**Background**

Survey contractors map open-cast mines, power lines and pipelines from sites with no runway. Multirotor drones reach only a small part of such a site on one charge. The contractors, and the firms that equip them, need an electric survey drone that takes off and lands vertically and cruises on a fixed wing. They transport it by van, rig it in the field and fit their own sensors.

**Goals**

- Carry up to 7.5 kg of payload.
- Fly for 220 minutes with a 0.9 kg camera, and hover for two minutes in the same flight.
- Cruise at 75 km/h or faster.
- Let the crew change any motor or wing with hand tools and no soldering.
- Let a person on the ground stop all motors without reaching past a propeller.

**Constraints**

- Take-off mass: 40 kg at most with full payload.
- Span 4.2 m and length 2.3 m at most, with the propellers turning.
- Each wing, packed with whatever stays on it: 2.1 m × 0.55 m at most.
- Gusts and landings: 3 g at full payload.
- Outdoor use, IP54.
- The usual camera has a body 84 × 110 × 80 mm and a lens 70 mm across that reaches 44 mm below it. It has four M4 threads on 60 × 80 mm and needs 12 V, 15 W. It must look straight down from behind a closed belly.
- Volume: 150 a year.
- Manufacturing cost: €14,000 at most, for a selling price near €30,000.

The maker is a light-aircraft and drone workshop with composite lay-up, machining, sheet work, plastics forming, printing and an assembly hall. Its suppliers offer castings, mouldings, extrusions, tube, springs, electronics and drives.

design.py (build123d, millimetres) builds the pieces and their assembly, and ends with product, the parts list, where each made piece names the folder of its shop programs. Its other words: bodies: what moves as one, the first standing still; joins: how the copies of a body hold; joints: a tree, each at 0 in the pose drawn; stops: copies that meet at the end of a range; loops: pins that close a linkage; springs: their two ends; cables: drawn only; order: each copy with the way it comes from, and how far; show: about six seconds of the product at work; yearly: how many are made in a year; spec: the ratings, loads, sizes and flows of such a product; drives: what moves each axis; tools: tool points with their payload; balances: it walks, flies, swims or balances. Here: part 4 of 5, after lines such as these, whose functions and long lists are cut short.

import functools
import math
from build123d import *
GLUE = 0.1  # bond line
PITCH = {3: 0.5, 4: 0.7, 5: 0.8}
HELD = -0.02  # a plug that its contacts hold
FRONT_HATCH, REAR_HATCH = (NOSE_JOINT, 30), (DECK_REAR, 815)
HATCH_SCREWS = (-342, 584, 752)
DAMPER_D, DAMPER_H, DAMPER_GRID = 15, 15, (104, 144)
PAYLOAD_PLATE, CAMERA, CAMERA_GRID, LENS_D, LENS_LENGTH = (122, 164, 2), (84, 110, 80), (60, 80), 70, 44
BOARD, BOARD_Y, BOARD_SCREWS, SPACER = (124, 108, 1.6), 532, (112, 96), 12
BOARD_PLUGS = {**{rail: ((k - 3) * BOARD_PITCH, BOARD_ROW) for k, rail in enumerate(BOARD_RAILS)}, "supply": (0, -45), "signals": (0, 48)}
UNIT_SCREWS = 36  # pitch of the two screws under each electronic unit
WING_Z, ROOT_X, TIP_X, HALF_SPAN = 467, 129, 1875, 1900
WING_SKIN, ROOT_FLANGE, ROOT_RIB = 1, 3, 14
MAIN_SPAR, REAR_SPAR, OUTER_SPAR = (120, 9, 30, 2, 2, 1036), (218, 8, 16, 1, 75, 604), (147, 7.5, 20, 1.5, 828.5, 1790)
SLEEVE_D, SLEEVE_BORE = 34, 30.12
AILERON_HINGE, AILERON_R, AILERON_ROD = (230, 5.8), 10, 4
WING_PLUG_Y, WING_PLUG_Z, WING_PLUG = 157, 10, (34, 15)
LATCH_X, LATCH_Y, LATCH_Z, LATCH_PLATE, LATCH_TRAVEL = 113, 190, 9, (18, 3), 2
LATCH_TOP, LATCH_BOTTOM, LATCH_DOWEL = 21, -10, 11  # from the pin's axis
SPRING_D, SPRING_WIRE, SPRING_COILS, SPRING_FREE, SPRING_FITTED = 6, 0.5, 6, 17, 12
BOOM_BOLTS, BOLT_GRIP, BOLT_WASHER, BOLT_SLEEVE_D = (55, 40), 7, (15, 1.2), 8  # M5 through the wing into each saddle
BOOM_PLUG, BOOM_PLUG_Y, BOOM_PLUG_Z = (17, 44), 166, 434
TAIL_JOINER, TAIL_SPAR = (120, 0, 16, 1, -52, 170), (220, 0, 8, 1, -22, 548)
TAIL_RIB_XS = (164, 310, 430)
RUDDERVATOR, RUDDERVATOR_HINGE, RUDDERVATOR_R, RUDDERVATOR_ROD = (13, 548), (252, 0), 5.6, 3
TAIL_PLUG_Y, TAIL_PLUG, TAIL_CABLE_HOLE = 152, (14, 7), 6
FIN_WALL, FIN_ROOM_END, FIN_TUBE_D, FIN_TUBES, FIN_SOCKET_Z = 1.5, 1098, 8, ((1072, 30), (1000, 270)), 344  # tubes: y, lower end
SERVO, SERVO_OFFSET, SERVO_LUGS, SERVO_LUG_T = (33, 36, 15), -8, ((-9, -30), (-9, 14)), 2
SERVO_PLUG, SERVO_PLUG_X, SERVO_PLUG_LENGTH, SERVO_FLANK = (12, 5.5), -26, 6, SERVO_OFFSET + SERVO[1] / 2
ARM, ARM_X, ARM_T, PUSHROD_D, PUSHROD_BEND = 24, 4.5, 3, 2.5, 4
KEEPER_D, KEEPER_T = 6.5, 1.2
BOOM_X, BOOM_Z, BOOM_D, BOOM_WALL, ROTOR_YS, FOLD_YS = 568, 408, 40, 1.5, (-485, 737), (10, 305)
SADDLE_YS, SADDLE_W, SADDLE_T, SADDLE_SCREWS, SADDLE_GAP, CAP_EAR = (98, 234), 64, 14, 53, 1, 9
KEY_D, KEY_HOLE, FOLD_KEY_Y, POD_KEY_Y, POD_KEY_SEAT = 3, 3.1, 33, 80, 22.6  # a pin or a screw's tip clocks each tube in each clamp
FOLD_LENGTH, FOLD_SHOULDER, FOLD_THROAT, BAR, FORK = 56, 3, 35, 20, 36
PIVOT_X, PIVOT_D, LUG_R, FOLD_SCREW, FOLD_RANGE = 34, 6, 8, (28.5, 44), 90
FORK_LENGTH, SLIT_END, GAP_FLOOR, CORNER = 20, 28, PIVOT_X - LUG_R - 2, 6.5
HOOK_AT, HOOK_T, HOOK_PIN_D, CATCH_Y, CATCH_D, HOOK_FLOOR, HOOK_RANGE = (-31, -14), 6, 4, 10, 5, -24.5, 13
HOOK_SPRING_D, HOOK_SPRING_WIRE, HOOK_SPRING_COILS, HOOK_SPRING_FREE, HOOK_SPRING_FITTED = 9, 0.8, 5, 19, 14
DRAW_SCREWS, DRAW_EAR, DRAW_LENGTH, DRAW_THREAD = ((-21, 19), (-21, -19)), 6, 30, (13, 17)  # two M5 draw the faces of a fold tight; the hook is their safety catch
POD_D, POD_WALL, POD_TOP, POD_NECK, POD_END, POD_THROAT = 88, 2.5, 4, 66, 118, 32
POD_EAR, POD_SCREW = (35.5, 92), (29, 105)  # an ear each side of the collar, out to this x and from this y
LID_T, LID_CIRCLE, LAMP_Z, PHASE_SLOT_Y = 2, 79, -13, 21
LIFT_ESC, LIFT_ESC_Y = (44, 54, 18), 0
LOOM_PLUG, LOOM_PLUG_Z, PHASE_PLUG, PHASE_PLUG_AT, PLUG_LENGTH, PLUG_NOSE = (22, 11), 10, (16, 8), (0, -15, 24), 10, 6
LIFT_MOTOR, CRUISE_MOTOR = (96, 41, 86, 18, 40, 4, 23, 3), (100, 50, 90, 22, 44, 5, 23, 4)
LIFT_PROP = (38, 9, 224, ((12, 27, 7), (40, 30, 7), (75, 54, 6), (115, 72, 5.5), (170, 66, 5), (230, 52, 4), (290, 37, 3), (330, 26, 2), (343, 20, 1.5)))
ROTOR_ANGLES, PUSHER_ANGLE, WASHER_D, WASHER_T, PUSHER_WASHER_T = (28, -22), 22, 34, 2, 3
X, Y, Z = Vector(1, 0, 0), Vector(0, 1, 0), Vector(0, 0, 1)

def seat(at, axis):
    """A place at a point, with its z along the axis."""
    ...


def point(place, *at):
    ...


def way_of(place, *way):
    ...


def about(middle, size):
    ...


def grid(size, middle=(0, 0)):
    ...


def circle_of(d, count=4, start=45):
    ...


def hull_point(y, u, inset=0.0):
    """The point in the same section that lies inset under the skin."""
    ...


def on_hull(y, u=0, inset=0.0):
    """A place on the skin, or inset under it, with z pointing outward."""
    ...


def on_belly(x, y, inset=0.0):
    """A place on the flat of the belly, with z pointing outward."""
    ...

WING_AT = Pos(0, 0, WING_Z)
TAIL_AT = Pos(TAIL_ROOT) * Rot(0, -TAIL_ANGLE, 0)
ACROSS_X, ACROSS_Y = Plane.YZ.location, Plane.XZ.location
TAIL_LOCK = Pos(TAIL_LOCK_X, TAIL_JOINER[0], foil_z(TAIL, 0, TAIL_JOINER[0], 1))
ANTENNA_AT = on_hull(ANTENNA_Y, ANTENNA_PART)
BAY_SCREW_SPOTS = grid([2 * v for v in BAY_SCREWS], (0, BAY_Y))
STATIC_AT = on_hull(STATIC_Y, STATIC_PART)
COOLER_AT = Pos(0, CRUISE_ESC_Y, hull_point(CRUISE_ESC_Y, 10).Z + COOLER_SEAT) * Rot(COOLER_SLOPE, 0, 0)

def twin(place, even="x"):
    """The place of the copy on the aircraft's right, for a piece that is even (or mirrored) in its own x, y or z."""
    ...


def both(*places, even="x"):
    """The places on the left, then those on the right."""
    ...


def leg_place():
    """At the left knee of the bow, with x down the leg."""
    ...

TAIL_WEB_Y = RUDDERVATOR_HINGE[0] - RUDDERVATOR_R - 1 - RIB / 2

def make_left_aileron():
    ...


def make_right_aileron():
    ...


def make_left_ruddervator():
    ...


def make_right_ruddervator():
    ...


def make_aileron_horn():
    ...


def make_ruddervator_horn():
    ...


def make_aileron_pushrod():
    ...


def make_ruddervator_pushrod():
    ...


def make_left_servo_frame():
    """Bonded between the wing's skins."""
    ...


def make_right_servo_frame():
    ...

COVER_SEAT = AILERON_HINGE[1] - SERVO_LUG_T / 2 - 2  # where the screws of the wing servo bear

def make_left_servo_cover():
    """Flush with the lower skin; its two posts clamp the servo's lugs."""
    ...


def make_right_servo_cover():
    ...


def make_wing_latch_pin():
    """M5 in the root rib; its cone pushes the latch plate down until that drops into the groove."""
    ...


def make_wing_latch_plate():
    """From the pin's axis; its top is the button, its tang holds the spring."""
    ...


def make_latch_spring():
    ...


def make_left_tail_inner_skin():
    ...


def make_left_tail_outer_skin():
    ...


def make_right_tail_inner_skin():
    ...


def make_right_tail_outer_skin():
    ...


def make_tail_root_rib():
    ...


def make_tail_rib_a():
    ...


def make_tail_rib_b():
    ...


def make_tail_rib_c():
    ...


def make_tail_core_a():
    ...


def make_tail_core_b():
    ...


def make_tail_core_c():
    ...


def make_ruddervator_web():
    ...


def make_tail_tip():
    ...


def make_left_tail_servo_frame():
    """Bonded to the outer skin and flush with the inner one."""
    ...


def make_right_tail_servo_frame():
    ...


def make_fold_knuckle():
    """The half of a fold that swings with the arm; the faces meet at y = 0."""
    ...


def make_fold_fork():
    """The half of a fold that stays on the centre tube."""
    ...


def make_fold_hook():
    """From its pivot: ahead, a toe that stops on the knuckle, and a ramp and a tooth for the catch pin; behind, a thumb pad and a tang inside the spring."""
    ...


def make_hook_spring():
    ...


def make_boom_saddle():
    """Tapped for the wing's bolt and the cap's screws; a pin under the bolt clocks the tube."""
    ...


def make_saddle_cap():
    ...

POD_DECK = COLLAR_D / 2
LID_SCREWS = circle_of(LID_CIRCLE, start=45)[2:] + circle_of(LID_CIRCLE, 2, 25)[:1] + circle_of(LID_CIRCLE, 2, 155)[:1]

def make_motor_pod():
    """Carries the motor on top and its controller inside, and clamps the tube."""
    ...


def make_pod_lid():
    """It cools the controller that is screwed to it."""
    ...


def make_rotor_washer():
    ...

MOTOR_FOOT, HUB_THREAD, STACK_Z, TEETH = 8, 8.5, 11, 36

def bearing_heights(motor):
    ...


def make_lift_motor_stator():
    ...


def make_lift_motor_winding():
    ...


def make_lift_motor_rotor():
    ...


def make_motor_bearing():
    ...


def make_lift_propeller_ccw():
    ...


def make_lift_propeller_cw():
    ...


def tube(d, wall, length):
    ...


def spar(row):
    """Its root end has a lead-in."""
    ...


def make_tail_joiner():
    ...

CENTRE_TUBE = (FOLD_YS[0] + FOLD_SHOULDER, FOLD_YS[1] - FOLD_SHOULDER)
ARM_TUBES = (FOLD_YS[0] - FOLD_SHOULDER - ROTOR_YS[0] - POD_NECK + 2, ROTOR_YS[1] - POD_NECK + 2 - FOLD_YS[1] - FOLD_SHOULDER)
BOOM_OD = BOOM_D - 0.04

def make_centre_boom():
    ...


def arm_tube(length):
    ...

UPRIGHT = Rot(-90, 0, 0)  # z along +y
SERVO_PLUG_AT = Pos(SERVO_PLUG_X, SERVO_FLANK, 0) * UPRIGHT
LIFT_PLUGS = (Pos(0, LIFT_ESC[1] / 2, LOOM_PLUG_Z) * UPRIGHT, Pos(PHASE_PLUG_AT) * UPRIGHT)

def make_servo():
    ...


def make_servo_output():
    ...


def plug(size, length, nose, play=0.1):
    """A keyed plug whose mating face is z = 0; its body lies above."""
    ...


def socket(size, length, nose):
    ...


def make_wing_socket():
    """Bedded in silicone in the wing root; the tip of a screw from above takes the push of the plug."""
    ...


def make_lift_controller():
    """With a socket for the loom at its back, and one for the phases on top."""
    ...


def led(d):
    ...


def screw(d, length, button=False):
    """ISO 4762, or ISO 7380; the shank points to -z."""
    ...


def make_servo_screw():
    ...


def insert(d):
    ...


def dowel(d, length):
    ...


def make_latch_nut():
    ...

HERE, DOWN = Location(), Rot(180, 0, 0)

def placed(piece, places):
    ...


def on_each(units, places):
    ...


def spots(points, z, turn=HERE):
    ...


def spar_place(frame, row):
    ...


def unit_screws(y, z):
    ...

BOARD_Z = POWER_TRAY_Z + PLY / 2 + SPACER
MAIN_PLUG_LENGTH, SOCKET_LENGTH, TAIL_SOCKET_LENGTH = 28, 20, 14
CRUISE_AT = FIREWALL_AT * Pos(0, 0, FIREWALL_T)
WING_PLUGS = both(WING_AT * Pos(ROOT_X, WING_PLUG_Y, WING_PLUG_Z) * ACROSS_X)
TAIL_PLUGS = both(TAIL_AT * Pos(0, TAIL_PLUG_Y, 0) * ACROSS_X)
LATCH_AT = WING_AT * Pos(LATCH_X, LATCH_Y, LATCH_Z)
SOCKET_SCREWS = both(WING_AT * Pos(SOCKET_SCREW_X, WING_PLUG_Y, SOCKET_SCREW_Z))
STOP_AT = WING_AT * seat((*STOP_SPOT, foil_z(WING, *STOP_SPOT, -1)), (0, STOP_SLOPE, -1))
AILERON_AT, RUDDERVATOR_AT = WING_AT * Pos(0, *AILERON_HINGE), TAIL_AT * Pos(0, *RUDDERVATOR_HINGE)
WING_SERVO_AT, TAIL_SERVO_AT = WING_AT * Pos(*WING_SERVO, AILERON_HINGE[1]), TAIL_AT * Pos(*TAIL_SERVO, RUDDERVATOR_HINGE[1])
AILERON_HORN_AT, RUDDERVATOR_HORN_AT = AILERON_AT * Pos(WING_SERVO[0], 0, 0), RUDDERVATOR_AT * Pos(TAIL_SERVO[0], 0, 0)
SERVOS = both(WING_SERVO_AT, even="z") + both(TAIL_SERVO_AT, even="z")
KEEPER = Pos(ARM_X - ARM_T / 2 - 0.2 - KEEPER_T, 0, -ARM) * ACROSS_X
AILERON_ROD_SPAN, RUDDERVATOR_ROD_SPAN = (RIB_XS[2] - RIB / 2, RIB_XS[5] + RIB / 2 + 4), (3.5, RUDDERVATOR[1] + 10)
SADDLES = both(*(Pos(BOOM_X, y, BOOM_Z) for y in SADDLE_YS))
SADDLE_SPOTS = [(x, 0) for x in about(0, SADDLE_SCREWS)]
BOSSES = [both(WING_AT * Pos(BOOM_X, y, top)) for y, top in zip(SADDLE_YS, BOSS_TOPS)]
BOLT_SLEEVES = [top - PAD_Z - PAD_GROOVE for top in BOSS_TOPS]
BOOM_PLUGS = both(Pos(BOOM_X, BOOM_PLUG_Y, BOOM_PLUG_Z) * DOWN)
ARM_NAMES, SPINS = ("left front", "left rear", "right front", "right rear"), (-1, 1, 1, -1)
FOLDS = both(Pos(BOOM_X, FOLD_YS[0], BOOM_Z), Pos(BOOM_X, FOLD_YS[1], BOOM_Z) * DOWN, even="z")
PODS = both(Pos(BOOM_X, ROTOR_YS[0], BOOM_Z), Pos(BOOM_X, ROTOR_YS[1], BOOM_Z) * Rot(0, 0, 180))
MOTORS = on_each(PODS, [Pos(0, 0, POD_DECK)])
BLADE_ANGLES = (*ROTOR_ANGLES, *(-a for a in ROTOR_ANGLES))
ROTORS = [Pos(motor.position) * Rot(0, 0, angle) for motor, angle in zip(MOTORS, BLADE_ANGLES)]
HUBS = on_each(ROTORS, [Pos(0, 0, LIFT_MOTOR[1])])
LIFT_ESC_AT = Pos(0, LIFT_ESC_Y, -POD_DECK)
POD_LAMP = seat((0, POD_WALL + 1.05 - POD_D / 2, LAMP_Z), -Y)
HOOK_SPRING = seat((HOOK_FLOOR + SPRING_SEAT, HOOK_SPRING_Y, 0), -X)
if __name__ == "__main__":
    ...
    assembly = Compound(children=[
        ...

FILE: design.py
        *placed(plug(WING_PLUG, ROOT_RIB, PLUG_NOSE), WING_PLUGS),  # Wing plug
        *placed(make_wing_socket(), WING_PLUGS),  # Wing socket
        *placed(insert(3), SOCKET_SCREWS),  # Socket insert
        *placed(screw(3, 12, True), SOCKET_SCREWS),  # Socket screw
        *placed(make_wing_latch_pin(), both(LATCH_AT * seat((ROOT_X - LATCH_X, 0, 0), -X))),  # Wing latch pin
        *placed(make_latch_nut(), both(LATCH_AT * seat((ROOT_X + ROOT_RIB - LATCH_X, 0, 0), X))),  # Latch pin nut
        *placed(make_wing_latch_plate(), both(LATCH_AT * ACROSS_X, even="z")),  # Wing latch plate
        *placed(dowel(3, 20), both(LATCH_AT * seat((-6, 0, LATCH_DOWEL), X))),  # Latch dowel
        *placed(make_latch_spring(), both(LATCH_AT * Pos(0, 0, LATCH_BOTTOM - SPRING_FITTED))),  # Latch spring
        # ailerons
        AILERON_AT * make_left_aileron(),  # Left aileron-1
        AILERON_AT * make_right_aileron(),  # Right aileron-1
        *placed(tube(AILERON_ROD, AILERON_ROD, AILERON_ROD_SPAN[1] - AILERON_ROD_SPAN[0]), both(AILERON_AT * Pos(AILERON_ROD_SPAN[0], 0, 0) * ACROSS_X)),  # Aileron hinge rod
        *placed(make_aileron_horn(), both(AILERON_HORN_AT * Pos(ARM_X, 0, 0) * ACROSS_X, even="z")),  # Aileron horn
        *placed(make_aileron_pushrod(), both(WING_SERVO_AT * Pos(0, 0, -ARM), even="z")),  # Aileron pushrod
        WING_AT * make_left_servo_frame(),  # Left servo frame-1
        WING_AT * make_right_servo_frame(),  # Right servo frame-1
        WING_AT * make_left_servo_cover(),  # Left servo cover-1
        WING_AT * make_right_servo_cover(),  # Right servo cover-1
        *placed(make_servo(), SERVOS),  # Servo
        *placed(make_servo_output(), both(WING_SERVO_AT, even="y") + both(TAIL_SERVO_AT, even="y")),  # Servo output
        *placed(plug(SERVO_PLUG, SERVO_PLUG_LENGTH, 4, HELD), on_each(SERVOS, [SERVO_PLUG_AT])),  # Servo plug
        *placed(make_servo_screw(), both(*on_each([WING_SERVO_AT], spots(SERVO_LUGS, COVER_SEAT - AILERON_HINGE[1], DOWN))) + both(*on_each([TAIL_SERVO_AT], spots(SERVO_LUGS, SERVO_LUG_T / 2)))),  # Servo screw
        *placed(tube(KEEPER_D, (KEEPER_D - PUSHROD_D - GLUE / 2) / 2, KEEPER_T), both(WING_SERVO_AT * KEEPER, AILERON_HORN_AT * KEEPER) + both(TAIL_SERVO_AT * KEEPER, RUDDERVATOR_HORN_AT * KEEPER)),  # Pushrod keeper
        # tail
        TAIL_AT * make_left_tail_inner_skin(),  # Left tail inner skin-1
        TAIL_AT * make_left_tail_outer_skin(),  # Left tail outer skin-1
        twin(TAIL_AT) * make_right_tail_inner_skin(),  # Right tail inner skin-1
        twin(TAIL_AT) * make_right_tail_outer_skin(),  # Right tail outer skin-1
        *placed(make_tail_root_rib(), both(TAIL_AT, even="z")),  # Tail root rib
        *placed(make_tail_rib_a(), both(TAIL_AT * Pos(TAIL_RIB_XS[0], 0, 0) * ACROSS_X, even="z")),  # Tail rib A
        *placed(make_tail_rib_b(), both(TAIL_AT * Pos(TAIL_RIB_XS[1], 0, 0) * ACROSS_X, even="z")),  # Tail rib B
        *placed(make_tail_rib_c(), both(TAIL_AT * Pos(TAIL_RIB_XS[2], 0, 0) * ACROSS_X, even="z")),  # Tail rib C
        *placed(make_tail_core_a(), both(TAIL_AT, even="z")),  # Tail core A
        *placed(make_tail_core_b(), both(TAIL_AT, even="z")),  # Tail core B
        *placed(make_tail_core_c(), both(TAIL_AT, even="z")),  # Tail core C
        *placed(make_ruddervator_web(), both(TAIL_AT * Pos(0, TAIL_WEB_Y, 0) * ACROSS_Y, even="z")),  # Ruddervator web
        *placed(make_tail_joiner(), both(spar_place(TAIL_AT, TAIL_JOINER))),  # Tail joiner
        *placed(spar(TAIL_SPAR), both(spar_place(TAIL_AT, TAIL_SPAR))),  # Tail spar
        *placed(make_tail_tip(), both(TAIL_AT, even="z")),  # Tail tip
        TAIL_AT * make_left_tail_servo_frame(),  # Left tail servo frame-1
        twin(TAIL_AT) * make_right_tail_servo_frame(),  # Right tail servo frame-1
        RUDDERVATOR_AT * make_left_ruddervator(),  # Left ruddervator-1
        twin(RUDDERVATOR_AT) * make_right_ruddervator(),  # Right ruddervator-1
        *placed(tube(RUDDERVATOR_ROD, RUDDERVATOR_ROD, RUDDERVATOR_ROD_SPAN[1] - RUDDERVATOR_ROD_SPAN[0]), both(RUDDERVATOR_AT * Pos(RUDDERVATOR_ROD_SPAN[0], 0, 0) * ACROSS_X)),  # Ruddervator hinge rod
        *placed(make_ruddervator_horn(), both(RUDDERVATOR_HORN_AT * Pos(ARM_X, 0, 0) * ACROSS_X, even="z")),  # Ruddervator horn
        *placed(make_ruddervator_pushrod(), both(TAIL_SERVO_AT * Pos(0, 0, -ARM), even="z")),  # Ruddervator pushrod
        *placed(plug(TAIL_PLUG, RUDDERVATOR[0] - 1, 5), TAIL_PLUGS),  # Tail plug
        *placed(socket(TAIL_PLUG, TAIL_SOCKET_LENGTH, 5), TAIL_PLUGS),  # Tail socket
        *placed(insert(3), both(TAIL_AT * TAIL_LOCK * Pos(0, 0, 0.3))),  # Tail lock insert
        *placed(screw(3, 10, True), both(TAIL_AT * TAIL_LOCK * Pos(0, 0, 0.3))),  # Tail lock screw
        # booms
        *placed(make_boom_saddle(), SADDLES),  # Boom saddle
        *placed(make_saddle_cap(), SADDLES),  # Saddle cap
        *placed(screw(4, 20), on_each(SADDLES, spots(SADDLE_SPOTS, -CAP_EAR, DOWN))),  # Saddle screw, thread lock
        *placed(dowel(KEY_D, 8), on_each(SADDLES, [Pos(0, 0, BOOM_D / 2 - 2)])),  # Saddle pin
        *placed(tube(BOLT_WASHER[0], (BOLT_WASHER[0] - 5.3) / 2, BOLT_WASHER[1]), BOSSES[0] + BOSSES[1]),  # Boom washer
        *placed(screw(5, BOOM_BOLTS[0], True), on_each(BOSSES[0], [Pos(0, 0, BOLT_WASHER[1])])),  # Front boom bolt, nylon patch
        *placed(screw(5, BOOM_BOLTS[1], True), on_each(BOSSES[1], [Pos(0, 0, BOLT_WASHER[1])])),  # Rear boom bolt, nylon patch
        *placed(plug(BOOM_PLUG, PLUG_LENGTH + 1, PLUG_NOSE), BOOM_PLUGS),  # Boom plug
        *placed(make_centre_boom(), both(Pos(BOOM_X, CENTRE_TUBE[0], BOOM_Z) * UPRIGHT)),  # Centre boom
        *placed(arm_tube(ARM_TUBES[0]), on_each(FOLDS[0::2], [Pos(0, -FOLD_SHOULDER, 0) * ACROSS_Y])),  # Front boom
        *placed(arm_tube(ARM_TUBES[1]), on_each(FOLDS[1::2], [Pos(0, -FOLD_SHOULDER, 0) * ACROSS_Y])),  # Rear boom
        *placed(make_fold_fork(), FOLDS),  # Fold fork
        *placed(make_fold_knuckle(), FOLDS),  # Fold knuckle
        *placed(make_fold_hook(), on_each(FOLDS, [Pos(*HOOK_AT)])),  # Fold hook
        *placed(make_hook_spring(), on_each(FOLDS, [HOOK_SPRING])),  # Hook spring
        *placed(screw(5, DRAW_LENGTH), on_each(FOLDS, [seat((x, -FORK_LENGTH, z), -Y) for x, z in DRAW_SCREWS])),  # Draw screw
        *placed(screw(KEY_D, 6, True), on_each(FOLDS, [seat((HOOK_FLOOR, way * FOLD_KEY_Y, 0), -X) for way in (1, -1)])),  # Fold key screw, thread lock
        *placed(dowel(PIVOT_D, FORK), on_each(FOLDS, [Pos(PIVOT_X, 0, -FORK / 2)])),  # Fold pivot pin
        *placed(dowel(HOOK_PIN_D, BAR), on_each(FOLDS, [Pos(*HOOK_AT, -BAR / 2)])),  # Hook pin
        *placed(dowel(CATCH_D, BAR), on_each(FOLDS, [Pos(HOOK_AT[0], CATCH_Y, -BAR / 2)])),  # Catch pin
        *placed(screw(5, BAR), on_each(FOLDS, spots([(FOLD_SCREW[0], way * FOLD_SCREW[1]) for way in (1, -1)], BAR / 2))),  # Fold clamp screw, thread lock
        # lift drives
        *placed(make_motor_pod(), PODS),  # Motor pod
        *placed(screw(5, BAR), on_each(PODS, spots([(x, POD_SCREW[1]) for x in about(0, 2 * POD_SCREW[0])], BAR / 2))),  # Pod clamp screw, thread lock
        *placed(screw(KEY_D, 6, True), on_each(PODS, [Pos(0, POD_KEY_Y, POD_KEY_SEAT)])),  # Pod key screw, thread lock
        *placed(make_pod_lid(), on_each(PODS, [Pos(0, 0, -POD_DECK - LID_T / 2)])),  # Pod lid
        *placed(screw(3, 8, True), on_each(PODS, spots(LID_SCREWS, -POD_DECK - LID_T, DOWN))),  # Lid screw, thread lock
        *placed(make_lift_controller(), on_each(PODS, [LIFT_ESC_AT])),  # Lift controller
        *placed(plug(LOOM_PLUG, PLUG_LENGTH, PLUG_NOSE, HELD), on_each(PODS, [LIFT_ESC_AT * LIFT_PLUGS[0]])),  # Loom plug
        *placed(plug(PHASE_PLUG, PLUG_LENGTH, PLUG_NOSE, HELD), on_each(PODS, [LIFT_ESC_AT * LIFT_PLUGS[1]])),  # Phase plug
        *placed(screw(3, 8, True), on_each(PODS, unit_screws(LIFT_ESC_Y, -POD_DECK - LID_T))),  # Controller screw, thread lock
        *placed(led(3), on_each(PODS, [POD_LAMP])),  # Pod lamp
        *placed(make_lift_motor_stator(), MOTORS),  # Lift motor stator
        *placed(make_lift_motor_winding(), MOTORS),  # Lift motor winding
        *placed(make_motor_bearing(), on_each(MOTORS, [Pos(0, 0, z) for z in bearing_heights(LIFT_MOTOR)])),  # Lift motor bearing
        *placed(make_lift_motor_rotor(), ROTORS),  # Lift motor rotor
        *placed(screw(4, 10), on_each(MOTORS, spots(circle_of(LIFT_MOTOR[4]), -POD_TOP, DOWN))),  # Lift motor screw, thread lock
        *placed(make_lift_propeller_cw(), [hub for hub, spin in zip(HUBS, SPINS) if spin < 0]),  # Lift propeller CW
        *placed(make_lift_propeller_ccw(), [hub for hub, spin in zip(HUBS, SPINS) if spin > 0]),  # Lift propeller CCW
        *placed(make_rotor_washer(), on_each(HUBS, [Pos(0, 0, LIFT_PROP[1] + WASHER_T / 2)])),  # Rotor washer
        *placed(screw(3, 18), on_each(HUBS, spots(circle_of(LIFT_MOTOR[6]), LIFT_PROP[1] + WASHER_T))),  # Rotor screw, thread lock
    ])


# ---------------------------------------------------------------- the product's lists
SIDES = (("Left", 1), ("Right", -1))
WHITE, BLACK, ANODISED = "white paint", "black plastic", "#1c1c1e anodised"


def xyz(vector):
    return [round(v, 3) for v in Vector(vector)]


def flip(vector, side):
    return Vector(side * Vector(vector).X, Vector(vector).Y, Vector(vector).Z)


def one(name, number=0):
    return f"{name}-{number + 1}"


def some(name, count, unit=0):
    """The copies that belong to one of several like units."""
    return [one(name, unit * count + k) for k in range(count)]


def made(material, finish, *names):
    return {name: {"folder": name.lower().replace(" ", "_"), "material": material, "finish": finish} for name in names}


def pair(*names):
    return [f"{side} {name}" for name in names for side, _ in SIDES]


def bought(name, finish, material, grams, threads=()):
    return {"bought": name, "finish": finish, "material": material, "grams": grams, **({"threads": list(threads)} if threads else {})}


def stock(name, *pieces, **words):
    return {piece: {"bought": name, **words} for piece in pieces}


def stainless(name, *pieces):
    return stock(name, *pieces, finish="stainless steel")


def tapped(d, points, z0, z1):
    return [{"male": False, "d": d, "pitch": PITCH[d], "from": [x, y, z0], "to": [x, y, z1]} for x, y in points]

def carbon(d, wall, length, fit=""):
    wall = min(wall, d / 2)
    name = f"carbon tube {d} x {d - 2 * wall:g}" if 2 * wall < d else f"carbon rod {d}"
    return bought(f"{name}, {length:g} long{fit}", "#2e2f32 plastic", "carbon fibre", max(1, round(math.pi * wall * (d - wall) * length * 1.55e-3)))


def carbon_spar(row):
    return carbon(row[2], row[3], row[5] - row[4], ", ground to h9, one end chamfered")


def outrunner(title, name, motor, grams):
    return {f"{title} stator": bought(name, "#1c1c1e paint", "aluminium", grams[0], tapped(motor[5], circle_of(motor[4]), 0, MOTOR_FOOT)),
            f"{title} winding": bought(name, "copper", "copper", grams[1]),
            f"{title} bearing": bought(name, "steel", "stainless steel", 11),
            f"{title} rotor": bought(name, "#1c1c1e paint", "aluminium", grams[2], tapped(motor[7], circle_of(motor[6]), motor[1], motor[1] - HUB_THREAD))}


UNIT_THREADS = tapped(3, [(0, y) for y in about(0, UNIT_SCREWS)], 0, 7)
SERVO_NAME = "digital wing servo 8.4 V, 2.4 N m stall, steel gears 300:1, potentiometer, O-ring sealed"
WING_RIBS, TAIL_RIBS = [f"Wing rib {c}" for c in "ABCDEF"], [f"Tail rib {c}" for c in "ABC"]
BULKHEAD_NAMES = [f"{name} bulkhead" for name in ("Nose", "Main", "Rear", "Aft", "Tail")]
HATCH_FRAMES = ["Battery hatch frame", "Avionics hatch frame", "Aft hatch frame"]
BONDED_TRAYS, LOOSE_TRAYS = ["Battery tray", "Payload shelf", "Power tray"], ["Avionics tray", "Nose tray"]
WING_CORE_NAMES, TAIL_CORE_NAMES = [f"wing core {c}" for c in "ABCDEFG"], [f"Tail core {c}" for c in "ABC"]
BOOM_FIT = f", ground to {BOOM_OD:g} h8, jig-drilled"
LIFT_PROPELLERS = ["Lift propeller CW-1", "Lift propeller CCW-1", "Lift propeller CCW-2", "Lift propeller CW-2"]
ARM_TUBE_NAMES = ["Front boom-1", "Rear boom-1", "Front boom-2", "Rear boom-2"]

pieces = {
    **made("ASA", WHITE, *pair("fuselage side", "wing upper skin", "wing lower skin", "tail inner skin", "tail outer skin", "aileron", "ruddervator"), "Nose cone", "Deck", "Front hatch", "Rear hatch"),
    **made("PA12", WHITE, "Ventral fin", "Belly cover", "Boom hardpoint", "Tail tip", "Scoop hood", "Hatch grip", "Hatch rib", *pair("wing root", "tail fairing", "servo cover")),
    **made("PA12", "#8c8e92 plastic", *HATCH_FRAMES, "Hatch tongue", "Front deck lip", "Rear deck lip", "Nose ring", "Tail ring", "Tail bridge", "Fin block", "Belly frame", "Gear block",
           "Tail root rib", "Tray cleat", "Tray bracket", "Bus holder", "Cooler frame", "Spar splice", *pair("hatch rail", "servo frame")),
    **made("PA12", BLACK, "Air scoop", "Foot", "Gear saddle", *pair("root rib", "tail servo frame")),
    **made("PETG", "#b5702f plastic", *pair("tip lens")),
    **made("plywood", "plywood", *BULKHEAD_NAMES, *BONDED_TRAYS, *LOOSE_TRAYS, "Gear frame", "Tray rail", *WING_RIBS, *TAIL_RIBS, "Aileron web", "Ruddervator web"),
    **made("foam", "#c9d6e2 plastic", *pair(*WING_CORE_NAMES), *TAIL_CORE_NAMES),
    **made("copper", "tin", "Bus bar", "Fuse landing"),
    **made("aluminium 6061-T6", ANODISED, "Gear plate", "Motor pod", "Pod lid", "Fold fork", "Fold knuckle", "Boom saddle", "Saddle cap", "Firewall", "Payload plate", "Rotor washer", "Pusher washer"),
    **made("aluminium 6061-T6", "#c0392b anodised", "Aileron horn", "Ruddervator horn"),
    **made("aluminium 6061-T6", "aluminium", "Pitot tube"),
    **made("aluminium 7075-T6", ANODISED, "Landing bow", "Fold hook"),
    **made("stainless steel 303", "stainless steel", "Wing latch pin"),
    **made("stainless steel 304", "stainless steel", "Wing latch plate", "Latch spring", "Hook spring"),
    **made("stainless spring steel 301", "stainless steel", "Aileron pushrod", "Ruddervator pushrod"),
    **made("FR4", "green", "Power board"),
    **outrunner("Lift motor", "brushless outrunner motor 8618, 140 rpm/V, 44.4 V, 3.4 kW peak, 6901 bearings", LIFT_MOTOR, (310, 50, 220)),
    **outrunner("Cruise motor", "brushless outrunner motor 9022, 120 rpm/V, 44.4 V, 4.5 kW peak, 6901 bearings", CRUISE_MOTOR, (405, 45, 250)),
    "Lift propeller CW": bought("carbon propeller 27 x 8.8 inch, clockwise", "#3c3d40 plastic", "carbon fibre", 88),
    "Lift propeller CCW": bought("carbon propeller 27 x 8.8 inch, anticlockwise", "#3c3d40 plastic", "carbon fibre", 88),
    "Pusher propeller": bought("varnished beech pusher propeller 26 x 16 inch", "#d9962b paint", "beech", 165),
    "Lift controller": bought("motor controller (ESC) 12S, 80 A, 120 A for 10 s, CAN, enable input, potted", BLACK, "aluminium", 85, UNIT_THREADS),
    "Cruise controller": bought("motor controller (ESC) 12S, 120 A, CAN, enable input, potted, with finned heat sink", "aluminium", "aluminium", 190),
    "Servo": bought(SERVO_NAME, "#9a9ca0 paint", "aluminium", 41),
    "Servo output": bought(SERVO_NAME, "aluminium", "aluminium", 4),
    "Battery": bought("semi-solid lithium battery pack 12S 44.4 V 36 Ah, 10 C, with 300 A fuse, protection and thermistor", "#2a6fb5 plastic", "lithium cells", 5600),
    "Battery strap": bought("hook-and-loop strap 20 x 700", "black fabric", "fabric", 18),
    "Battery plug": bought("anti-spark plug, 2 x 250 A", "#e0a800 plastic", "PA6", 28),
    "Battery socket": bought("anti-spark panel socket, 2 x 250 A", "#e0a800 plastic", "PA6", 24),
    "Battery lug": bought("upright ring lug M5 for 6 AWG", "tin", "copper", 9),
    "Drive lug": bought("upright ring lug M5 for 8 AWG", "tin", "copper", 7),
    "Board lug": bought("upright ring lug M5 for 14 AWG", "tin", "copper", 4),
    "Branch fuse": bought("slow bolt-on fuse M5, 125 A, 58 V DC, carries 160 A for 60 s", "#2a4fa0 plastic", "PA6", 8),
    "Wing plug": bought("blind-mate plug, 2 x 180 A and 10 x 5 A", BLACK, "PA6", 14),
    "Wing socket": bought("blind-mate socket, 2 x 180 A and 10 x 5 A", BLACK, "PA6", 18),
    "Boom plug": bought("sealed blind-mate plug, 2 x 180 A and 4 signals", BLACK, "PA6", 16),
    "Boom socket": bought("sealed blind-mate socket, 2 x 180 A and 4 signals", BLACK, "PA6", 22),
    "Loom plug": bought("keyed plug, 2 x 90 A and 4 signals", "#e0a800 plastic", "PA6", 7),
    "Phase plug": bought("keyed plug, 3 x 90 A", "#e0a800 plastic", "PA6", 5),
    "Cruise supply plug": bought("keyed plug, 2 x 120 A and 4 signals", "#e0a800 plastic", "PA6", 8),
    "Cruise phase plug": bought("keyed plug, 3 x 120 A", "#e0a800 plastic", "PA6", 7),
    "Motor plug": bought("sealed blind-mate plug, 3 x 120 A", BLACK, "PA6", 8),
    "Motor socket": bought("sealed blind-mate socket, 3 x 120 A", BLACK, "PA6", 8),
    "Servo plug": bought("sealed right-angle servo plug, 3 x 5 A", BLACK, "PA6", 1),
    "Tail plug": bought("blind-mate plug, 3 x 5 A", BLACK, "PA6", 2),
    "Tail socket": bought("blind-mate socket, 3 x 5 A", BLACK, "PA6", 2),
    "Current sensor": bought("Hall current sensor 300 A, 5 V", "#2a4fa0 plastic", "PBT", 14),
    "Stop button": bought("latching stop button 16 mm with lamp, IP67, 5 V", "#c0281e plastic", "PA6", 9),
    "Autopilot": bought("autopilot with three damped IMUs and two barometers, 5 V 3 W", "#e8701a paint", "aluminium", 95, UNIT_THREADS),
    "RTK receiver": bought("RTK GNSS receiver with antenna, 5 V 1 W", "#e8e8e4 plastic", "ASA", 70, UNIT_THREADS),
    "GNSS compass": bought("GNSS receiver for two-antenna heading, with antenna and compass, CAN, 5 V 1 W", "#e8e8e4 plastic", "ASA", 35, UNIT_THREADS),
    "Data radio": bought("data radio 1.4 GHz, 50 km, 5 V 6 W", "#50545a paint", "aluminium", 75, UNIT_THREADS),
    "Antenna": bought("whip antenna 1.4 GHz", BLACK, "TPU", 16),
    "Airspeed sensor": bought("air-data sensor, differential and absolute, one pitot and two static nipples, CAN, 5 V", BLACK, "ABS", 14),
    "Static port": bought("static port with 1.5 mm bore and hose barb", "aluminium", "aluminium", 1),
    "Front gasket": bought("self-adhesive soft foam tape 5 x 1.5, 1300 long", "black rubber", "foam", 2),
    "Rear gasket": bought("self-adhesive soft foam tape 5 x 1.5, 1350 long", "black rubber", "foam", 2),
    "Boom washer": bought("large washer ISO 7093 M5", "stainless steel", "stainless steel", 1.5),
    "Survey camera": bought("survey camera 61 MP, 12 V 15 W", "#303236 paint", "aluminium", 900, tapped(4, grid(CAMERA_GRID), 0, -8)),
    "Camera window": bought("optical glass window 80 x 2", "clear", "glass", 25),
    "Payload damper": bought("rubber buffer 15 x 15, M4 both ends", "black rubber", "rubber EPDM", 6, tapped(4, [(0, 0)], 0, 6.5) + tapped(4, [(0, 0)], DAMPER_H, DAMPER_H - 6.5)),
    "Board spacer": bought("hexagon spacer M3 x 12", "brass", "brass", 2, tapped(3, [(0, 0)], 0, SPACER)),
    "Pushrod keeper": bought("pushrod keeper for 2.5 mm wire", BLACK, "PA6", 0.1),
    "Grommet": bought("five-way cable grommet 24", "black rubber", "rubber EPDM", 3),
    "Tip lamp": bought("navigation LED 5 mm with resistor, 8.4 V", "clear", "epoxy", 0.4),
    "Pod lamp": bought("status LED 3 mm with resistor, 5 V", "#ffd9a0 plastic", "epoxy", 0.2),
    "Main spar": carbon_spar(MAIN_SPAR), "Rear spar": carbon_spar(REAR_SPAR), "Outer spar": carbon_spar(OUTER_SPAR),
    "Tail joiner": carbon_spar(TAIL_JOINER), "Tail spar": carbon_spar(TAIL_SPAR),
    "Carry-through sleeve": carbon(SLEEVE_D, (SLEEVE_D - SLEEVE_BORE) / 2, 2 * ROOT_X, ", bore H9 from the mandrel, chamfered"),
    "Front bolt sleeve": carbon(BOLT_SLEEVE_D, 1, BOLT_SLEEVES[0]), "Rear bolt sleeve": carbon(BOLT_SLEEVE_D, 1, BOLT_SLEEVES[1]),
    "Fin spar": carbon(FIN_TUBE_D, 1, FIN_SOCKET_Z - FIN_TUBES[0][1]), "Fin dowel": carbon(FIN_TUBE_D, 1, FIN_SOCKET_Z - FIN_TUBES[1][1]),
    "Centre boom": carbon(BOOM_D, BOOM_WALL, CENTRE_TUBE[1] - CENTRE_TUBE[0], BOOM_FIT + " and slotted"),
    "Front boom": carbon(BOOM_D, BOOM_WALL, ARM_TUBES[0], BOOM_FIT), "Rear boom": carbon(BOOM_D, BOOM_WALL, ARM_TUBES[1], BOOM_FIT),
    "Aileron hinge rod": carbon(AILERON_ROD, AILERON_ROD, AILERON_ROD_SPAN[1] - AILERON_ROD_SPAN[0]),
    "Ruddervator hinge rod": carbon(RUDDERVATOR_ROD, RUDDERVATOR_ROD, RUDDERVATOR_ROD_SPAN[1] - RUDDERVATOR_ROD_SPAN[0]),
    # Screws that are not named with thread lock have a nylon patch, as the liquid crazes ASA
    **stainless("ISO7380 M3x6", "Fold key screw, thread lock", "Pod key screw, thread lock"),
    **stainless("ISO7380 M3x8", "Belly screw", "Scoop screw", "Board screw", "Unit screw", "Bus screw", "Cooler screw", "Lid screw, thread lock", "Controller screw, thread lock"),
    **stainless("ISO7380 M3x10", "Tray screw", "Tail lock screw"), **stainless("ISO7380 M3x12", "Socket screw"),
    **stainless("ISO7380 M4x8", "Hatch screw", "Damper screw, thread lock", "Camera screw, thread lock"), **stainless("ISO7380 M4x12", "Firewall screw, nylon patch"),
    **stainless("ISO7380 M5x8", "Lug screw"), **stainless("ISO7380 M5x10", "Fuse screw"), **stainless("ISO7380 M5x35", "Gear bolt, nylon patch"),
    **stainless(f"ISO7380 M5x{BOOM_BOLTS[0]}", "Front boom bolt, nylon patch"), **stainless(f"ISO7380 M5x{BOOM_BOLTS[1]}", "Rear boom bolt, nylon patch"),
    **stainless("ISO4762 M3x18", "Rotor screw, thread lock"), **stainless("ISO4762 M4x10", "Lift motor screw, thread lock"),
    **stainless("ISO4762 M4x20", "Saddle screw, thread lock"), **stainless("ISO4762 M4x30", "Pusher screw, thread lock"),
    **stainless("ISO4762 M5x10", "Cruise motor screw, thread lock"), **stainless("ISO4762 M5x20", "Fold clamp screw, thread lock", "Pod clamp screw, thread lock"),
    **stainless(f"ISO4762 M5x{DRAW_LENGTH}", "Draw screw"),
    **stainless("TAPPING 2.2x9.5", "Servo screw"), **stock("ISO7040 M5", "Latch pin nut"), **stock("CLINCH M5", "Bus nut"),
    **stock("INSERT M3x6", "Belly insert", "Scoop insert", "Tray insert", "Tail lock insert", "Socket insert", "Bus insert", "Cooler insert"), **stock("INSERT M4x8", "Hatch insert"),
    **stainless("ISO2338 3x8", "Saddle pin"), **stainless("ISO2338 3x20", "Latch dowel"), **stainless("ISO2338 4x20", "Hook pin"), **stainless("ISO2338 5x20", "Catch pin"), **stainless("ISO2338 6x36", "Fold pivot pin"),
}

bodies, joins, joints, loops, stops, springs, drives = {"airframe": []}, [], [], [], [], [], []


def join(how, first, *others):
    # "press" also stands for brass inserts that are melted in, and for plugs that their contacts hold
    joins.extend([first, other, how] for other in others)


def hinge(name, on, at, axis, **words):
    joints.append({"name": name, "type": "hinge", "on": on, "moves": name, "at": xyz(at), "axis": xyz(axis), **words})


def put(copies, way=None, travel=None, **words):
    return {"put": [copies] if isinstance(copies, str) else copies, **({"from": xyz(way), "travel": travel} if way else {}), **words}


def group(name, *steps):
    return {"group": name, "steps": list(steps)}


def motor_parts(title, k):
    return [one(f"{title} stator", k), one(f"{title} winding", k), *some(f"{title} bearing", 2, k), one(f"{title} rotor", k)]


def lift_arm(k):
    """One folding arm with its drive: bodies, joints and joins; gives its steps of assembly."""
    name, fold, pod = ARM_NAMES[k], FOLDS[k], PODS[k]
    arm, hook, rotor, boom = f"{name} arm", f"{name} hook", f"{name} rotor", ARM_TUBE_NAMES[k]
    knuckle, clamp_screw, key_screw = one("Fold knuckle", k), *(one(f"Fold {kind} screw, thread lock", 2 * k + 1) for kind in ("clamp", "key"))
    plugs, draws = [one("Loom plug", k), one("Phase plug", k)], [f"{name} draw screw {n}" for n in (1, 2)]
    bodies[arm] = [knuckle, clamp_screw, key_screw, boom, *plugs, *motor_parts("Lift motor", k)[:-1],
                   *(one(n, k) for n in ("Hook pin", "Hook spring", "Motor pod", "Pod lid", "Lift controller", "Pod lamp", "Pod key screw, thread lock")),
                   *some("Pod clamp screw, thread lock", 2, k), *some("Lid screw, thread lock", 4, k), *some("Controller screw, thread lock", 2, k), *some("Lift motor screw, thread lock", 4, k)]
    bodies[hook] = [one("Fold hook", k)]
    bodies[rotor] = [one("Lift motor rotor", k), LIFT_PROPELLERS[k], one("Rotor washer", k), *some("Rotor screw, thread lock", 4, k)]
    pin, along, inward = way_of(fold, 0, 0, 1), way_of(pod, 0, 1, 0), way_of(fold, -1, 0, 0)
    # The hook catches the arm, and the draw screws, at 3 N m, clamp it for flight; folded, only its case holds it
    undone = 360 * (DRAW_LENGTH - FORK_LENGTH) / PITCH[5]
    for draw, copy, (x, z) in zip(draws, some("Draw screw", 2, k), DRAW_SCREWS):
        bodies[draw] = [copy]
        joints.append({"name": draw, "type": "screw", "on": "airframe", "moves": draw, "at": xyz(point(fold, x, 0, z)), "axis": xyz(way_of(fold, 0, -1, 0)),
                       "pitch": PITCH[5], "range": [0, undone], "comes_out": True})
    hinge(arm, "airframe", point(fold, PIVOT_X, 0, 0), pin, range=[0, FOLD_RANGE], holds_by=[one("Fold hook", k), one("Catch pin", k)],
          after={**dict.fromkeys(draws, undone), hook: HOOK_RANGE, rotor: (90 - BLADE_ANGLES[k]) * SPINS[k] % 180})
    hinge(hook, arm, point(fold, *HOOK_AT, 0), pin, range=[0, HOOK_RANGE])
    hinge(rotor, arm, MOTORS[k].position, Z * SPINS[k])
    stops.extend({"joint": arm, "at": at, "between": [knuckle, one("Fold fork", k)]} for at in (0, FOLD_RANGE))
    stops.extend({"joint": hook, "at": at, "between": [one("Fold hook", k), knuckle]} for at in (0, HOOK_RANGE))
    springs.append({"copy": one("Hook spring", k), "from": [arm, xyz(point(fold * HOOK_SPRING, 0, 0, 0))], "to": [hook, xyz(point(fold * HOOK_SPRING, 0, 0, HOOK_SPRING_FITTED))]})
    drives.append({"joint": rotor, "by": [one("Lift motor stator", k), one("Lift motor rotor", k)], "rated": 4, "peak": 6.5, "speed": 5200 * 6, "brake": False})
    join("clamp", boom, knuckle, one("Motor pod", k))
    join("clamp", one("Centre boom", k // 2), one("Fold fork", k))
    join("press", one("Fold fork", k), one("Fold pivot pin", k), one("Catch pin", k))
    join("press", knuckle, one("Hook pin", k))
    join("glue", one("Motor pod", k), one("Pod lamp", k))
    join("press", one("Lift controller", k), *plugs)
    return [group(f"{name} lid", put(one("Pod lid", k)), put(one("Lift controller", k), Z, 20), put(some("Controller screw, thread lock", 2, k), -Z, 12), put(plugs, along, 15)),
            group(arm, put(one("Motor pod", k)), put(one("Pod lamp", k), path=[xyz(along * 10), [0, 0, -20]]), put(motor_parts("Lift motor", k), Z, 30),
                  put(some("Lift motor screw, thread lock", 4, k), -Z, 60), put(f"@{name} lid", -Z, 30), put(some("Lid screw, thread lock", 4, k), -Z, 12),
                  put(boom, along, 60), put(one("Pod key screw, thread lock", k), Z, 15), put(some("Pod clamp screw, thread lock", 2, k), Z, 40),
                  put(knuckle, along, 60), put(key_screw, inward, 25), put(clamp_screw, pin, 40),
                  put(one("Hook spring", k), inward, 20), put(one("Fold hook", k), inward, 20), put(one("Hook pin", k), pin, 40))]


def boom(k):
    """The centre tube of one side with its saddles, plug, forks and arms; the looms are drawn in before the pods' lids go on."""
    tube_, saddles = one("Centre boom", k), []
    steps = [put(tube_), put(one("Boom plug", k), Z, 20)]
    join("glue", tube_, one("Boom plug", k))
    for n in (2 * k, 2 * k + 1):
        outward, pin, inward = way_of(FOLDS[n], 0, -1, 0), way_of(FOLDS[n], 0, 0, 1), way_of(FOLDS[n], -1, 0, 0)
        saddles.append(group(f"saddle {n + 1}", put(one("Boom saddle", n)), put(one("Saddle pin", n), -Z, 30)))
        steps += [put(f"@saddle {n + 1}", Z, 30), put(one("Saddle cap", n), -Z, 30), put(some("Saddle screw, thread lock", 2, n), -Z, 30),
                  put(one("Fold fork", n), outward, 60), put(one("Fold key screw, thread lock", 2 * n), inward, 25), put(one("Fold clamp screw, thread lock", 2 * n), pin, 40),
                  put(f"@{ARM_NAMES[n]} arm", outward, 40), put([one("Fold pivot pin", n), one("Catch pin", n)], pin, 45), put(some("Draw screw", 2, n), outward, 40)]
        join("clamp", tube_, one("Saddle cap", n), one("Boom saddle", n))
        join("press", one("Boom saddle", n), one("Saddle pin", n))
    return [*lift_arm(2 * k), *lift_arm(2 * k + 1), *saddles, group(f"{SIDES[k][0]} boom", *steps)]


def control(n, kind, servo_at, horn_at, travel):
    """A control surface, its servo and the pushrod between them; n counts the four servos."""
    k, (title, side) = n % 2, SIDES[n % 2]
    surface, name, pushrod, keepers = f"{title} {kind}-1", f"{title} {kind}".lower(), one(f"{kind.title()} pushrod", k), some("Pushrod keeper", 2, n)
    axis = flip(way_of(servo_at, 1, 0, 0), side) * side
    bodies[name], bodies[f"{name} servo"], bodies[f"{name} pushrod"] = [surface, one(f"{kind.title()} horn", k)], [one("Servo output", n)], [pushrod, *keepers]
    hinge(f"{name} servo", "airframe", flip(servo_at.position, side), axis, range=travel)
    hinge(f"{name} pushrod", f"{name} servo", flip(point(servo_at, ARM_X, 0, -ARM), side), axis)
    hinge(name, "airframe", flip(horn_at.position, side), axis)
    loops.append({"between": [f"{name} pushrod", name], "at": xyz(flip(point(horn_at, ARM_X, 0, -ARM), side)), "axis": xyz(axis)})
    drives.append({"joint": f"{name} servo", "by": [one("Servo", n), one("Servo output", n)], "rated": 0.8, "peak": 2.4, "speed": 460, "brake": False})
    join("glue", *bodies[name])
    join("glue", pushrod, *keepers)
    join("press", one("Servo", n), one("Servo plug", n))
    groups = [group(name, put(surface), put(bodies[name][1], flip(way_of(servo_at, 0, 0, -1), side), 30)),
              group(f"{name} servo", put([one("Servo", n), one("Servo output", n)]), put(one("Servo plug", n), Y, 10))]
    return groups, [put(pushrod, axis * side, 15), put(keepers, axis * -side, 10)]


def wing(k):
    title, side = SIDES[k]
    out, name = X * side, f"{title.lower()} wing"
    skins, root, frame, lens = [f"{title} wing {half} skin-1" for half in ("lower", "upper")], f"{title} root rib-1", f"{title} servo frame-1", f"{title} tip lens-1"
    ribs, (main, rear, outer, hardpoint, web, hinge_rod) = [one(n, k) for n in WING_RIBS], (one(n, k) for n in ("Main spar", "Rear spar", "Outer spar", "Boom hardpoint", "Aileron web", "Aileron hinge rod"))
    splices, cores, sleeves = some("Spar splice", 2, k), [one(f"{title} {n}") for n in WING_CORE_NAMES], [one(f"{end} bolt sleeve", k) for end in ("Front", "Rear")]
    aileron, linkage = control(k, "aileron", WING_SERVO_AT, AILERON_HORN_AT, [-28, 22])
    for shell in skins:
        join("glue", shell, root, *ribs, *cores, hardpoint, web, frame, lens)
    join("glue", *skins)
    join("glue", main, root, *ribs[:3], *cores[:4], hardpoint, *splices)
    join("glue", rear, root, ribs[0], hardpoint)
    join("glue", outer, *ribs[1:], *cores[3:], *splices)
    join("glue", hinge_rod, ribs[5])
    join("glue", web, *ribs[3:5])
    join("glue", frame, ribs[2])
    join("glue", root, one("Wing plug", k))
    join("glue", lens, one("Tip lamp", k))
    join("glue", hardpoint, *sleeves, one("Boom socket", k))
    join("glue", skins[0], one("Stop button", k))
    latch, plate_, foot = f"{name} latch", one("Wing latch plate", k), flip(point(LATCH_AT, 0, 0, LATCH_BOTTOM), side)
    bodies[latch] = [plate_]
    joints.append({"name": latch, "type": "slide", "on": "airframe", "moves": latch, "at": xyz(foot), "axis": [0, 0, -1], "range": [0, LATCH_TRAVEL]})
    stops.extend({"joint": latch, "at": at, "between": [plate_, one("Latch dowel", k)]} for at in (0, LATCH_TRAVEL))
    springs.append({"copy": one("Latch spring", k), "from": ["airframe", xyz(foot - Z * SPRING_FITTED)], "to": [latch, xyz(foot)]})
    # The leads are soldered to the root plug and the boom socket, and laid in the cores' ducts, before the lower skin closes the wing
    return [*boom(k), *aileron,
            group(f"{name} root", put(root), put(one("Wing plug", k), -out, 20), put(one("Wing latch pin", k), -out, 25), put(one("Latch pin nut", k), out, 15)),
            group(f"{name} hardpoint", put(hardpoint), put(sleeves, Z, 55), put(one("Boom socket", k), -Z, 35)),
            group(f"{name} tip", put(lens), put(one("Tip lamp", k), -out, 20)),
            group(name, put(main), put(f"@{name} hardpoint", out, 510), put(ribs[0], -out, 340), put(f"@{name} root", -out, 150), put(rear, -out, 610),
                  put([ribs[1], *splices, ribs[2]], out, 220), put(outer, out, 220), put(ribs[3:], out, 600), put(frame, Z, 40), put(web, Y, 60), put(cores, Z, 60),
                  put(skins[1], Z, 60), put(skins[0], -Z, 60), put(one("Stop button", k), way_of(STOP_AT, 0, 0, 1), 30),
                  put(f"@{title.lower()} aileron servo", -Z, 40), put(f"{title} servo cover-1", -Z, 30), put(some("Servo screw", 2, k), -Z, 25),
                  put(f"@{title.lower()} aileron", Y, 70), put(hinge_rod, out, 860), *linkage, put(f"@{name} tip", out, 20),
                  put(f"@{title} boom", -Z, 90), put([one("Boom washer", k), one("Boom washer", 2 + k)], Z, 10),
                  put([one(f"{end} boom bolt, nylon patch", k) for end in ("Front", "Rear")], Z, 65))]


def tail_panel(k):
    title, side = SIDES[k]
    out, inner, name = flip(way_of(TAIL_AT, 1, 0, 0), side), flip(way_of(TAIL_AT, 0, 0, 1), side), f"{title.lower()} tail"
    skins, frame, ribs = [f"{title} tail {half} skin-1" for half in ("outer", "inner")], f"{title} tail servo frame-1", [one(n, k) for n in TAIL_RIBS]
    root, joiner, tail_spar, web, tip, hinge_rod = (one(n, k) for n in ("Tail root rib", "Tail joiner", "Tail spar", "Ruddervator web", "Tail tip", "Ruddervator hinge rod"))
    ruddervator, linkage = control(2 + k, "ruddervator", TAIL_SERVO_AT, RUDDERVATOR_HORN_AT, [-20, 28])
    cores = [one(n, k) for n in TAIL_CORE_NAMES]
    for shell in skins:
        join("glue", shell, root, *ribs, *cores, web, tip)
    join("glue", skins[0], skins[1], frame)
    join("glue", root, joiner, tail_spar, one("Tail plug", k))
    join("glue", tail_spar, *ribs, *cores)
    join("glue", joiner, ribs[0])
    join("glue", web, *ribs)
    join("glue", hinge_rod, tip)
    return [*ruddervator,
            group(name, put(tail_spar), put(root, -out, 60), put(ribs, out, 400), put(joiner, -out, 220), put(one("Tail plug", k), -out, 70), put(web, Y, 50),
                  put(cores, inner * side, 40), put(skins[0], -inner, 40), put(frame, inner, 35), put(skins[1], inner, 40), put(f"@{title.lower()} ruddervator servo", inner, 50),
                  put(some("Servo screw", 2, 2 + k), inner, 25), put(f"@{title.lower()} ruddervator", Y, 60), put(hinge_rod, out, 570), put(tip, out, 20), *linkage)]


def fuselage():
    bulkheads, sides, frames = [one(n) for n in BULKHEAD_NAMES], [one(n) for n in pair("fuselage side")], [one(n) for n in HATCH_FRAMES]
    roots, fairings, rails = ([one(n) for n in pair(name)] for name in ("wing root", "tail fairing", "hatch rail"))
    deck, lips, ring, nose, fin = "Deck-1", ["Front deck lip-1", "Rear deck lip-1"], "Tail ring-1", "Nose cone-1", "Ventral fin-1"
    tail_outs = [flip(way_of(TAIL_AT, 1, 0, 0), side) for _, side in SIDES]
    tail_ins = [flip(way_of(TAIL_AT, 0, 0, 1), side) for _, side in SIDES]
    for k, shell in enumerate(sides):
        join("glue", shell, *bulkheads, *frames, roots[k], fairings[k], rails[k], ring, fin, "Nose ring-1", "Tail bridge-1", "Fin block-1", "Belly frame-1", "Cooler frame-1",
             "Gear block-1", "Gear frame-1", "Gear saddle-1", "Scoop hood-1", one("Static port", k))
        join("glue", roots[k], deck, "Carry-through sleeve-1", one("Latch dowel", k), one("Wing socket", k))
        join("press", roots[k], one("Socket insert", k))
        join("glue", fairings[k], one("Tail socket", k))
        join("press", fairings[k], one("Tail lock insert", k))
    join("glue", *sides)
    join("glue", sides[0], "Antenna-1")
    for bay, tray in enumerate(BONDED_TRAYS):
        join("glue", one(tray), *bulkheads[bay:bay + 2])
    tray_seats = [*some("Tray cleat", 2), "Tray bracket-1"]
    for k, wall in enumerate((bulkheads[0], bulkheads[3], bulkheads[2])):
        join("glue", tray_seats[k], wall)
        join("press", tray_seats[k], *some("Tray insert", 2, k))
    join("glue", "Avionics tray-1", *some("Tray rail", 2))
    join("glue", "Power tray-1", "Bus holder-1")
    join("press", "Bus holder-1", *some("Bus insert", 4))
    join("glue", "Bus holder-1", *some("Fuse landing", 3))
    for k in range(3):
        join("press", one("Fuse landing", k), one("Bus nut", 12 + k))
    join("press", "Cooler frame-1", *some("Cooler insert", 4))
    join("press", "Cruise controller-1", "Cruise supply plug-1", "Cruise phase plug-1")
    join("glue", ring, "Motor socket-1")
    join("glue", "Firewall-1", "Motor plug-1")
    join("glue", "Tail bridge-1", "Grommet-1")
    join("glue", "Battery tray-1", "Gear frame-1")
    join("glue", "Gear block-1", "Battery tray-1", "Gear plate-1", bulkheads[1])
    join("glue", bulkheads[0], "Airspeed sensor-1")
    join("glue", bulkheads[1], *some("Battery socket", 2), deck)
    join("glue", bulkheads[2], *some("Current sensor", 2), deck)
    join("glue", deck, *lips)
    join("glue", nose, "Pitot tube-1", "Nose ring-1")
    for holder in (fin, "Fin block-1"):
        join("glue", holder, "Fin spar-1", "Fin dowel-1")
    join("press", ring, *some("Scoop insert", 2))
    join("press", "Belly frame-1", *some("Belly insert", 4))
    join("glue", "Belly cover-1", "Camera window-1")
    join("glue", "Landing bow-1", *some("Foot", 2))
    for k in range(3):
        join("press", frames[k], one("Hatch insert", k))
    trims, upward = (("Hatch grip-1", "Front gasket-1"), ("Hatch rib-1", "Rear gasket-1")), way_of(COOLER_AT, 0, 0, 1)
    for k, cover in enumerate(("Front hatch-1", "Rear hatch-1")):
        join("glue", cover, one("Hatch tongue", k), *trims[k])
        join("press", one("Bus bar", k), *some("Bus nut", 6, k))
        join("press", one("Battery socket", k), one("Battery plug", k))
        join("tie", one("Battery strap", k), "Battery tray-1", *some("Battery", 2))
    bodies["pusher"] = ["Cruise motor rotor-1", "Pusher propeller-1", "Pusher washer-1", *some("Pusher screw, thread lock", 4)]
    hinge("pusher", "airframe", CRUISE_AT.position, -Y)
    drives.append({"joint": "pusher", "by": ["Cruise motor stator-1", "Cruise motor rotor-1"], "rated": 4, "peak": 7.7, "speed": 5200 * 6, "brake": False})
    return [
        *(group(f"bus bar {k + 1}", put(one("Bus bar", k)), put(some("Bus nut", 6, k), -Z, 10)) for k in range(2)),
        *(group(f"fuse landing {k + 1}", put(one("Fuse landing", k)), put(one("Bus nut", 12 + k), -Z, 10)) for k in range(3)),
        group("power tray", put("Power tray-1"), put(some("Board spacer", 4), Z, 15), put(some("Board screw", 4), -Z, 12), put("Power board-1", Z, 15), put(some("Board screw", 4, 1), Z, 12),
              put("Bus holder-1", Z, 15), put(some("Bus insert", 4), Z, 30), put("@bus bar 1", Z, 25), put("@bus bar 2", Z, 25), put(some("Bus screw", 4), Z, 25),
              *(put(f"@fuse landing {k + 1}", Z, 25) for k in range(3)), put(some("Branch fuse", 3), Z, 25),
              put([*some("Battery lug", 4), *some("Drive lug", 6), *some("Board lug", 2)], Z, 25), put(some("Lug screw", 12), Z, 25), put(some("Fuse screw", 3), Z, 25)),
        group("avionics tray", put("Avionics tray-1"), put(some("Tray rail", 2), -Z, 10), put(["Autopilot-1", "RTK receiver-1", "Data radio-1"], Z, 20), put(some("Unit screw", 6), -Z, 12)),
        group("nose tray", put("Nose tray-1"), put("GNSS compass-1", Z, 20), put(some("Unit screw", 2, 3), -Z, 12)),
        *(group(f"{name} bulkhead", put(tray_seats[k]), put(some("Tray insert", 2, k), Z, 30), put(one(f"{name.title()} bulkhead"), way, 10))
          for k, (name, way) in enumerate((("nose", Y), ("aft", -Y), ("rear", -Y)))),
        group("cooler frame", put("Cooler frame-1"), put(some("Cooler insert", 4), upward, 12)),
        group("cruise drive", put("Firewall-1"), put(motor_parts("Cruise motor", 0), Y, 20), put(some("Cruise motor screw, thread lock", 4), -Y, 30), put("Motor plug-1", -Y, 20)),
        group("payload shelf", put("Payload shelf-1"), put(some("Payload damper", 4), -Z, 15), put(some("Damper screw, thread lock", 4), Z, 12)),
        group("gear block", put("Gear block-1"), put("Gear plate-1", Z, 15)),
        group("belly frame", put("Belly frame-1"), *(put(one("Belly insert", k), way_of(on_belly(*spot), 0, 0, 1), 15) for k, spot in enumerate(BAY_SCREW_SPOTS))),
        *(group(HATCH_FRAMES[k], put(frames[k]), put(one("Hatch insert", k), way_of(on_hull(y), 0, 0, 1), 15)) for k, y in enumerate(HATCH_SCREWS)),
        *(group(f"{title} wing root", put(roots[k]), put(one("Latch spring", k), Z, 60), put(one("Wing latch plate", k), Z, 50),
                put([one("Latch dowel", k), one("Wing socket", k)], X * side, 30), put(one("Socket insert", k), Z, 15), put(one("Socket screw", k), Z, 20)) for k, (title, side) in enumerate(SIDES)),
        group("deck", put("Carry-through sleeve-1"), *(put(f"@{title} wing root", X * side, 40) for title, side in SIDES), put(deck, Z, 20), put(lips, -Z, 20)),
        group("nose", put(nose), put("Pitot tube-1", -Y, 30)),
        group("fin", put(fin), put(["Fin spar-1", "Fin dowel-1"], Z, 330)),
        group("tail ring", put(ring), put(some("Scoop insert", 2), Z, 12), put("Motor socket-1", -Y, 20)),
        group("tail bridge", put("Tail bridge-1"), put("Grommet-1", -Y, 10)),
        *(group(f"{title} tail fairing", put(fairings[k]), put(one("Tail socket", k), tail_outs[k], 20), put(one("Tail lock insert", k), tail_ins[k], 15)) for k, (title, _) in enumerate(SIDES)),
        group("keel", put(bulkheads[1]), put(some("Battery socket", 2), -Y, 25), put("Battery tray-1", -Y, 15), put("@nose bulkhead", -Y, 15),
              put("Airspeed sensor-1", -Y, 15), put("Gear frame-1", Z, 40), put("@gear block", -Z, 30), put("@payload shelf", Y, 15), put("@rear bulkhead", Y, 15),
              put(some("Current sensor", 2), path=[[0, -10, 0], [0, 0, 60]]), put("@power tray", Y, 15), put("@aft bulkhead", Y, 15), put("@avionics tray", Z, 60),
              put(some("Tray screw", 6)[2:], Z, 12), put("@deck", Z, 90)),
        group("belly cover", put("Belly cover-1"), put("Camera window-1", Z, 15)),
        group("payload", put("Survey camera-1"), put("Payload plate-1", Z, 15), put(some("Camera screw, thread lock", 4), Z, 12)),
        group("landing bow", put("Landing bow-1"), *(put(one("Foot", k), flip(way_of(leg_place(), 1, 0, 0), side), 35) for k, (_, side) in enumerate(SIDES))),
        *(group(cover, put(one(cover)), put(one("Hatch tongue", k), -Z, 30), put(trims[k][0], Z, 10), put(trims[k][1], -Z, 30)) for k, cover in enumerate(("Front hatch", "Rear hatch"))),
        put("@keel"), put(sides[0], X, 140), put(bulkheads[4], -X, 170), put("@belly frame", -X, 230), put("@cooler frame", -X, 150), *(put(f"@{name}", -X, 250) for name in HATCH_FRAMES),
        put("Nose ring-1", -X, 230), put("@tail bridge", -X, 130), put("Fin block-1", -X, 130), put("@tail ring", -X, 130), put(sides[1], -X, 140),
        *(put(rails[k], path=[[-40 * side, 0, 0], [0, 0, 80]]) for k, (_, side) in enumerate(SIDES)), put("@nose tray", -Y, 180), put(some("Tray screw", 2), Z, 12),
        put("@nose", -Y, 70), put("@fin", -Z, 50), *(put(one("Static port", k), flip(way_of(STATIC_AT, 0, 0, 1), side), 20) for k, (_, side) in enumerate(SIDES)),
        put("Cruise controller-1", path=[xyz(upward * 35), [0, -20, 0], [0, 0, 190]]), put(some("Cooler screw", 4), upward, 20), put(["Cruise supply plug-1", "Cruise phase plug-1"], upward, 15),
        put("@cruise drive", Y, 30), put(some("Firewall screw, nylon patch", 2), X, 20), put(some("Firewall screw, nylon patch", 2, 1), -X, 20),
        put("Air scoop-1", Z, 45), put(some("Scoop screw", 2), Z, 35), put("Scoop hood-1", Z, 20),
        *(put(f"@{title} tail fairing", tail_outs[k], 50) for k, (title, _) in enumerate(SIDES)), put("Antenna-1", way_of(ANTENNA_AT, 0, 0, 1), 20),
        put("Gear saddle-1", -Z, 20), put("@landing bow", -Z, 20), put(some("Gear bolt, nylon patch", 4), -Z, 40),
    ]


def field_assembly():
    """What the crew does before a flight; the packs follow the propellers, with a stop button latched."""
    steps = []
    for k, (title, side) in enumerate(SIDES):
        steps += [put(f"@{title.lower()} wing", X * side, 140, aside={one("Wing latch plate", k): [0, 0, -LATCH_TRAVEL]}),
                  put(f"@{title.lower()} tail", flip(way_of(TAIL_AT, 1, 0, 0), side), 65), put(one("Tail lock screw", k), flip(way_of(TAIL_AT, 0, 0, 1), side), 15)]
    steps += [put("@payload", -Z, 160), put(some("Damper screw, thread lock", 4, 1), -Z, 160), put("@belly cover", -Z, 20),
              *(put(one("Belly screw", k), way_of(on_belly(*spot), 0, 0, 1), 12) for k, spot in enumerate(BAY_SCREW_SPOTS)),
              put(LIFT_PROPELLERS, Z, 20), put(some("Rotor washer", 4), Z, 15), put(some("Rotor screw, thread lock", 16), Z, 25),
              put("Pusher propeller-1", Y, 20), put("Pusher washer-1", Y, 15), put(some("Pusher screw, thread lock", 4), Y, 35),
              put(some("Battery", 2), Z, 220), put(some("Battery strap", 2), in_place="tied"),
              *(put(one("Battery plug", k), path=[[0, -45, 0], [-60 * side, 0, 0], [0, 0, 130]]) for k, (_, side) in enumerate(SIDES))]
    for name, y, way in (("Front hatch", FRONT_HATCH[1], -1), ("Rear hatch", REAR_HATCH[0], 1)):
        steps.append(put(f"@{name}", turn={"at": xyz(hull_point(y, 0)), "axis": [way, 0, 0], "angle": 5}, path=[xyz(hull_point(y + way * 17, 0) - hull_point(y, 0) + Z * 0.2), [0, 0, 60]]))
    steps += [put(one("Hatch screw", k), way_of(on_hull(y), 0, 0, 1), 12) for k, y in enumerate(HATCH_SCREWS)]
    return steps


order = [*wing(0), *wing(1), *tail_panel(0), *tail_panel(1), *fuselage(), *field_assembly()]


def cable(d, colour, corners, body="airframe", side=1, beyond=()):
    """A cable along straights between corners, bent at a little over three diameters; the corners beyond ride on the body named."""
    points = [flip(c, side) for c in (*corners, *beyond)]
    owners = ["airframe" if beyond else body] * len(corners) + [body] * len(beyond)
    ways = [(b - a).normalized() for a, b in zip(points, points[1:])]
    through = [(owners[0], points[0], ways[0])]
    for owner, corner, come, go in zip(owners[1:], points[1:], ways, ways[1:]):
        reach = 3.2 * d * math.tan(math.radians(come.get_angle(go)) / 2)
        through += [(owner, corner - come * reach, come), (owner, corner + go * reach, go)] if reach > 0.01 else [(owner, corner, go)]
    return {"d": d, "finish": f"{colour} rubber", "through": [[owner, xyz(p), xyz(way)] for owner, p, way in (*through, (owners[-1], points[-1], ways[-1]))]}


def from_board(plug_, z, shift=0):
    """Straight up from a plug on the power board."""
    x, y = BOARD_PLUGS[plug_]
    return [(x + shift, BOARD_Y + y, height) for height in (BOARD_Z + BOARD[2], z)]
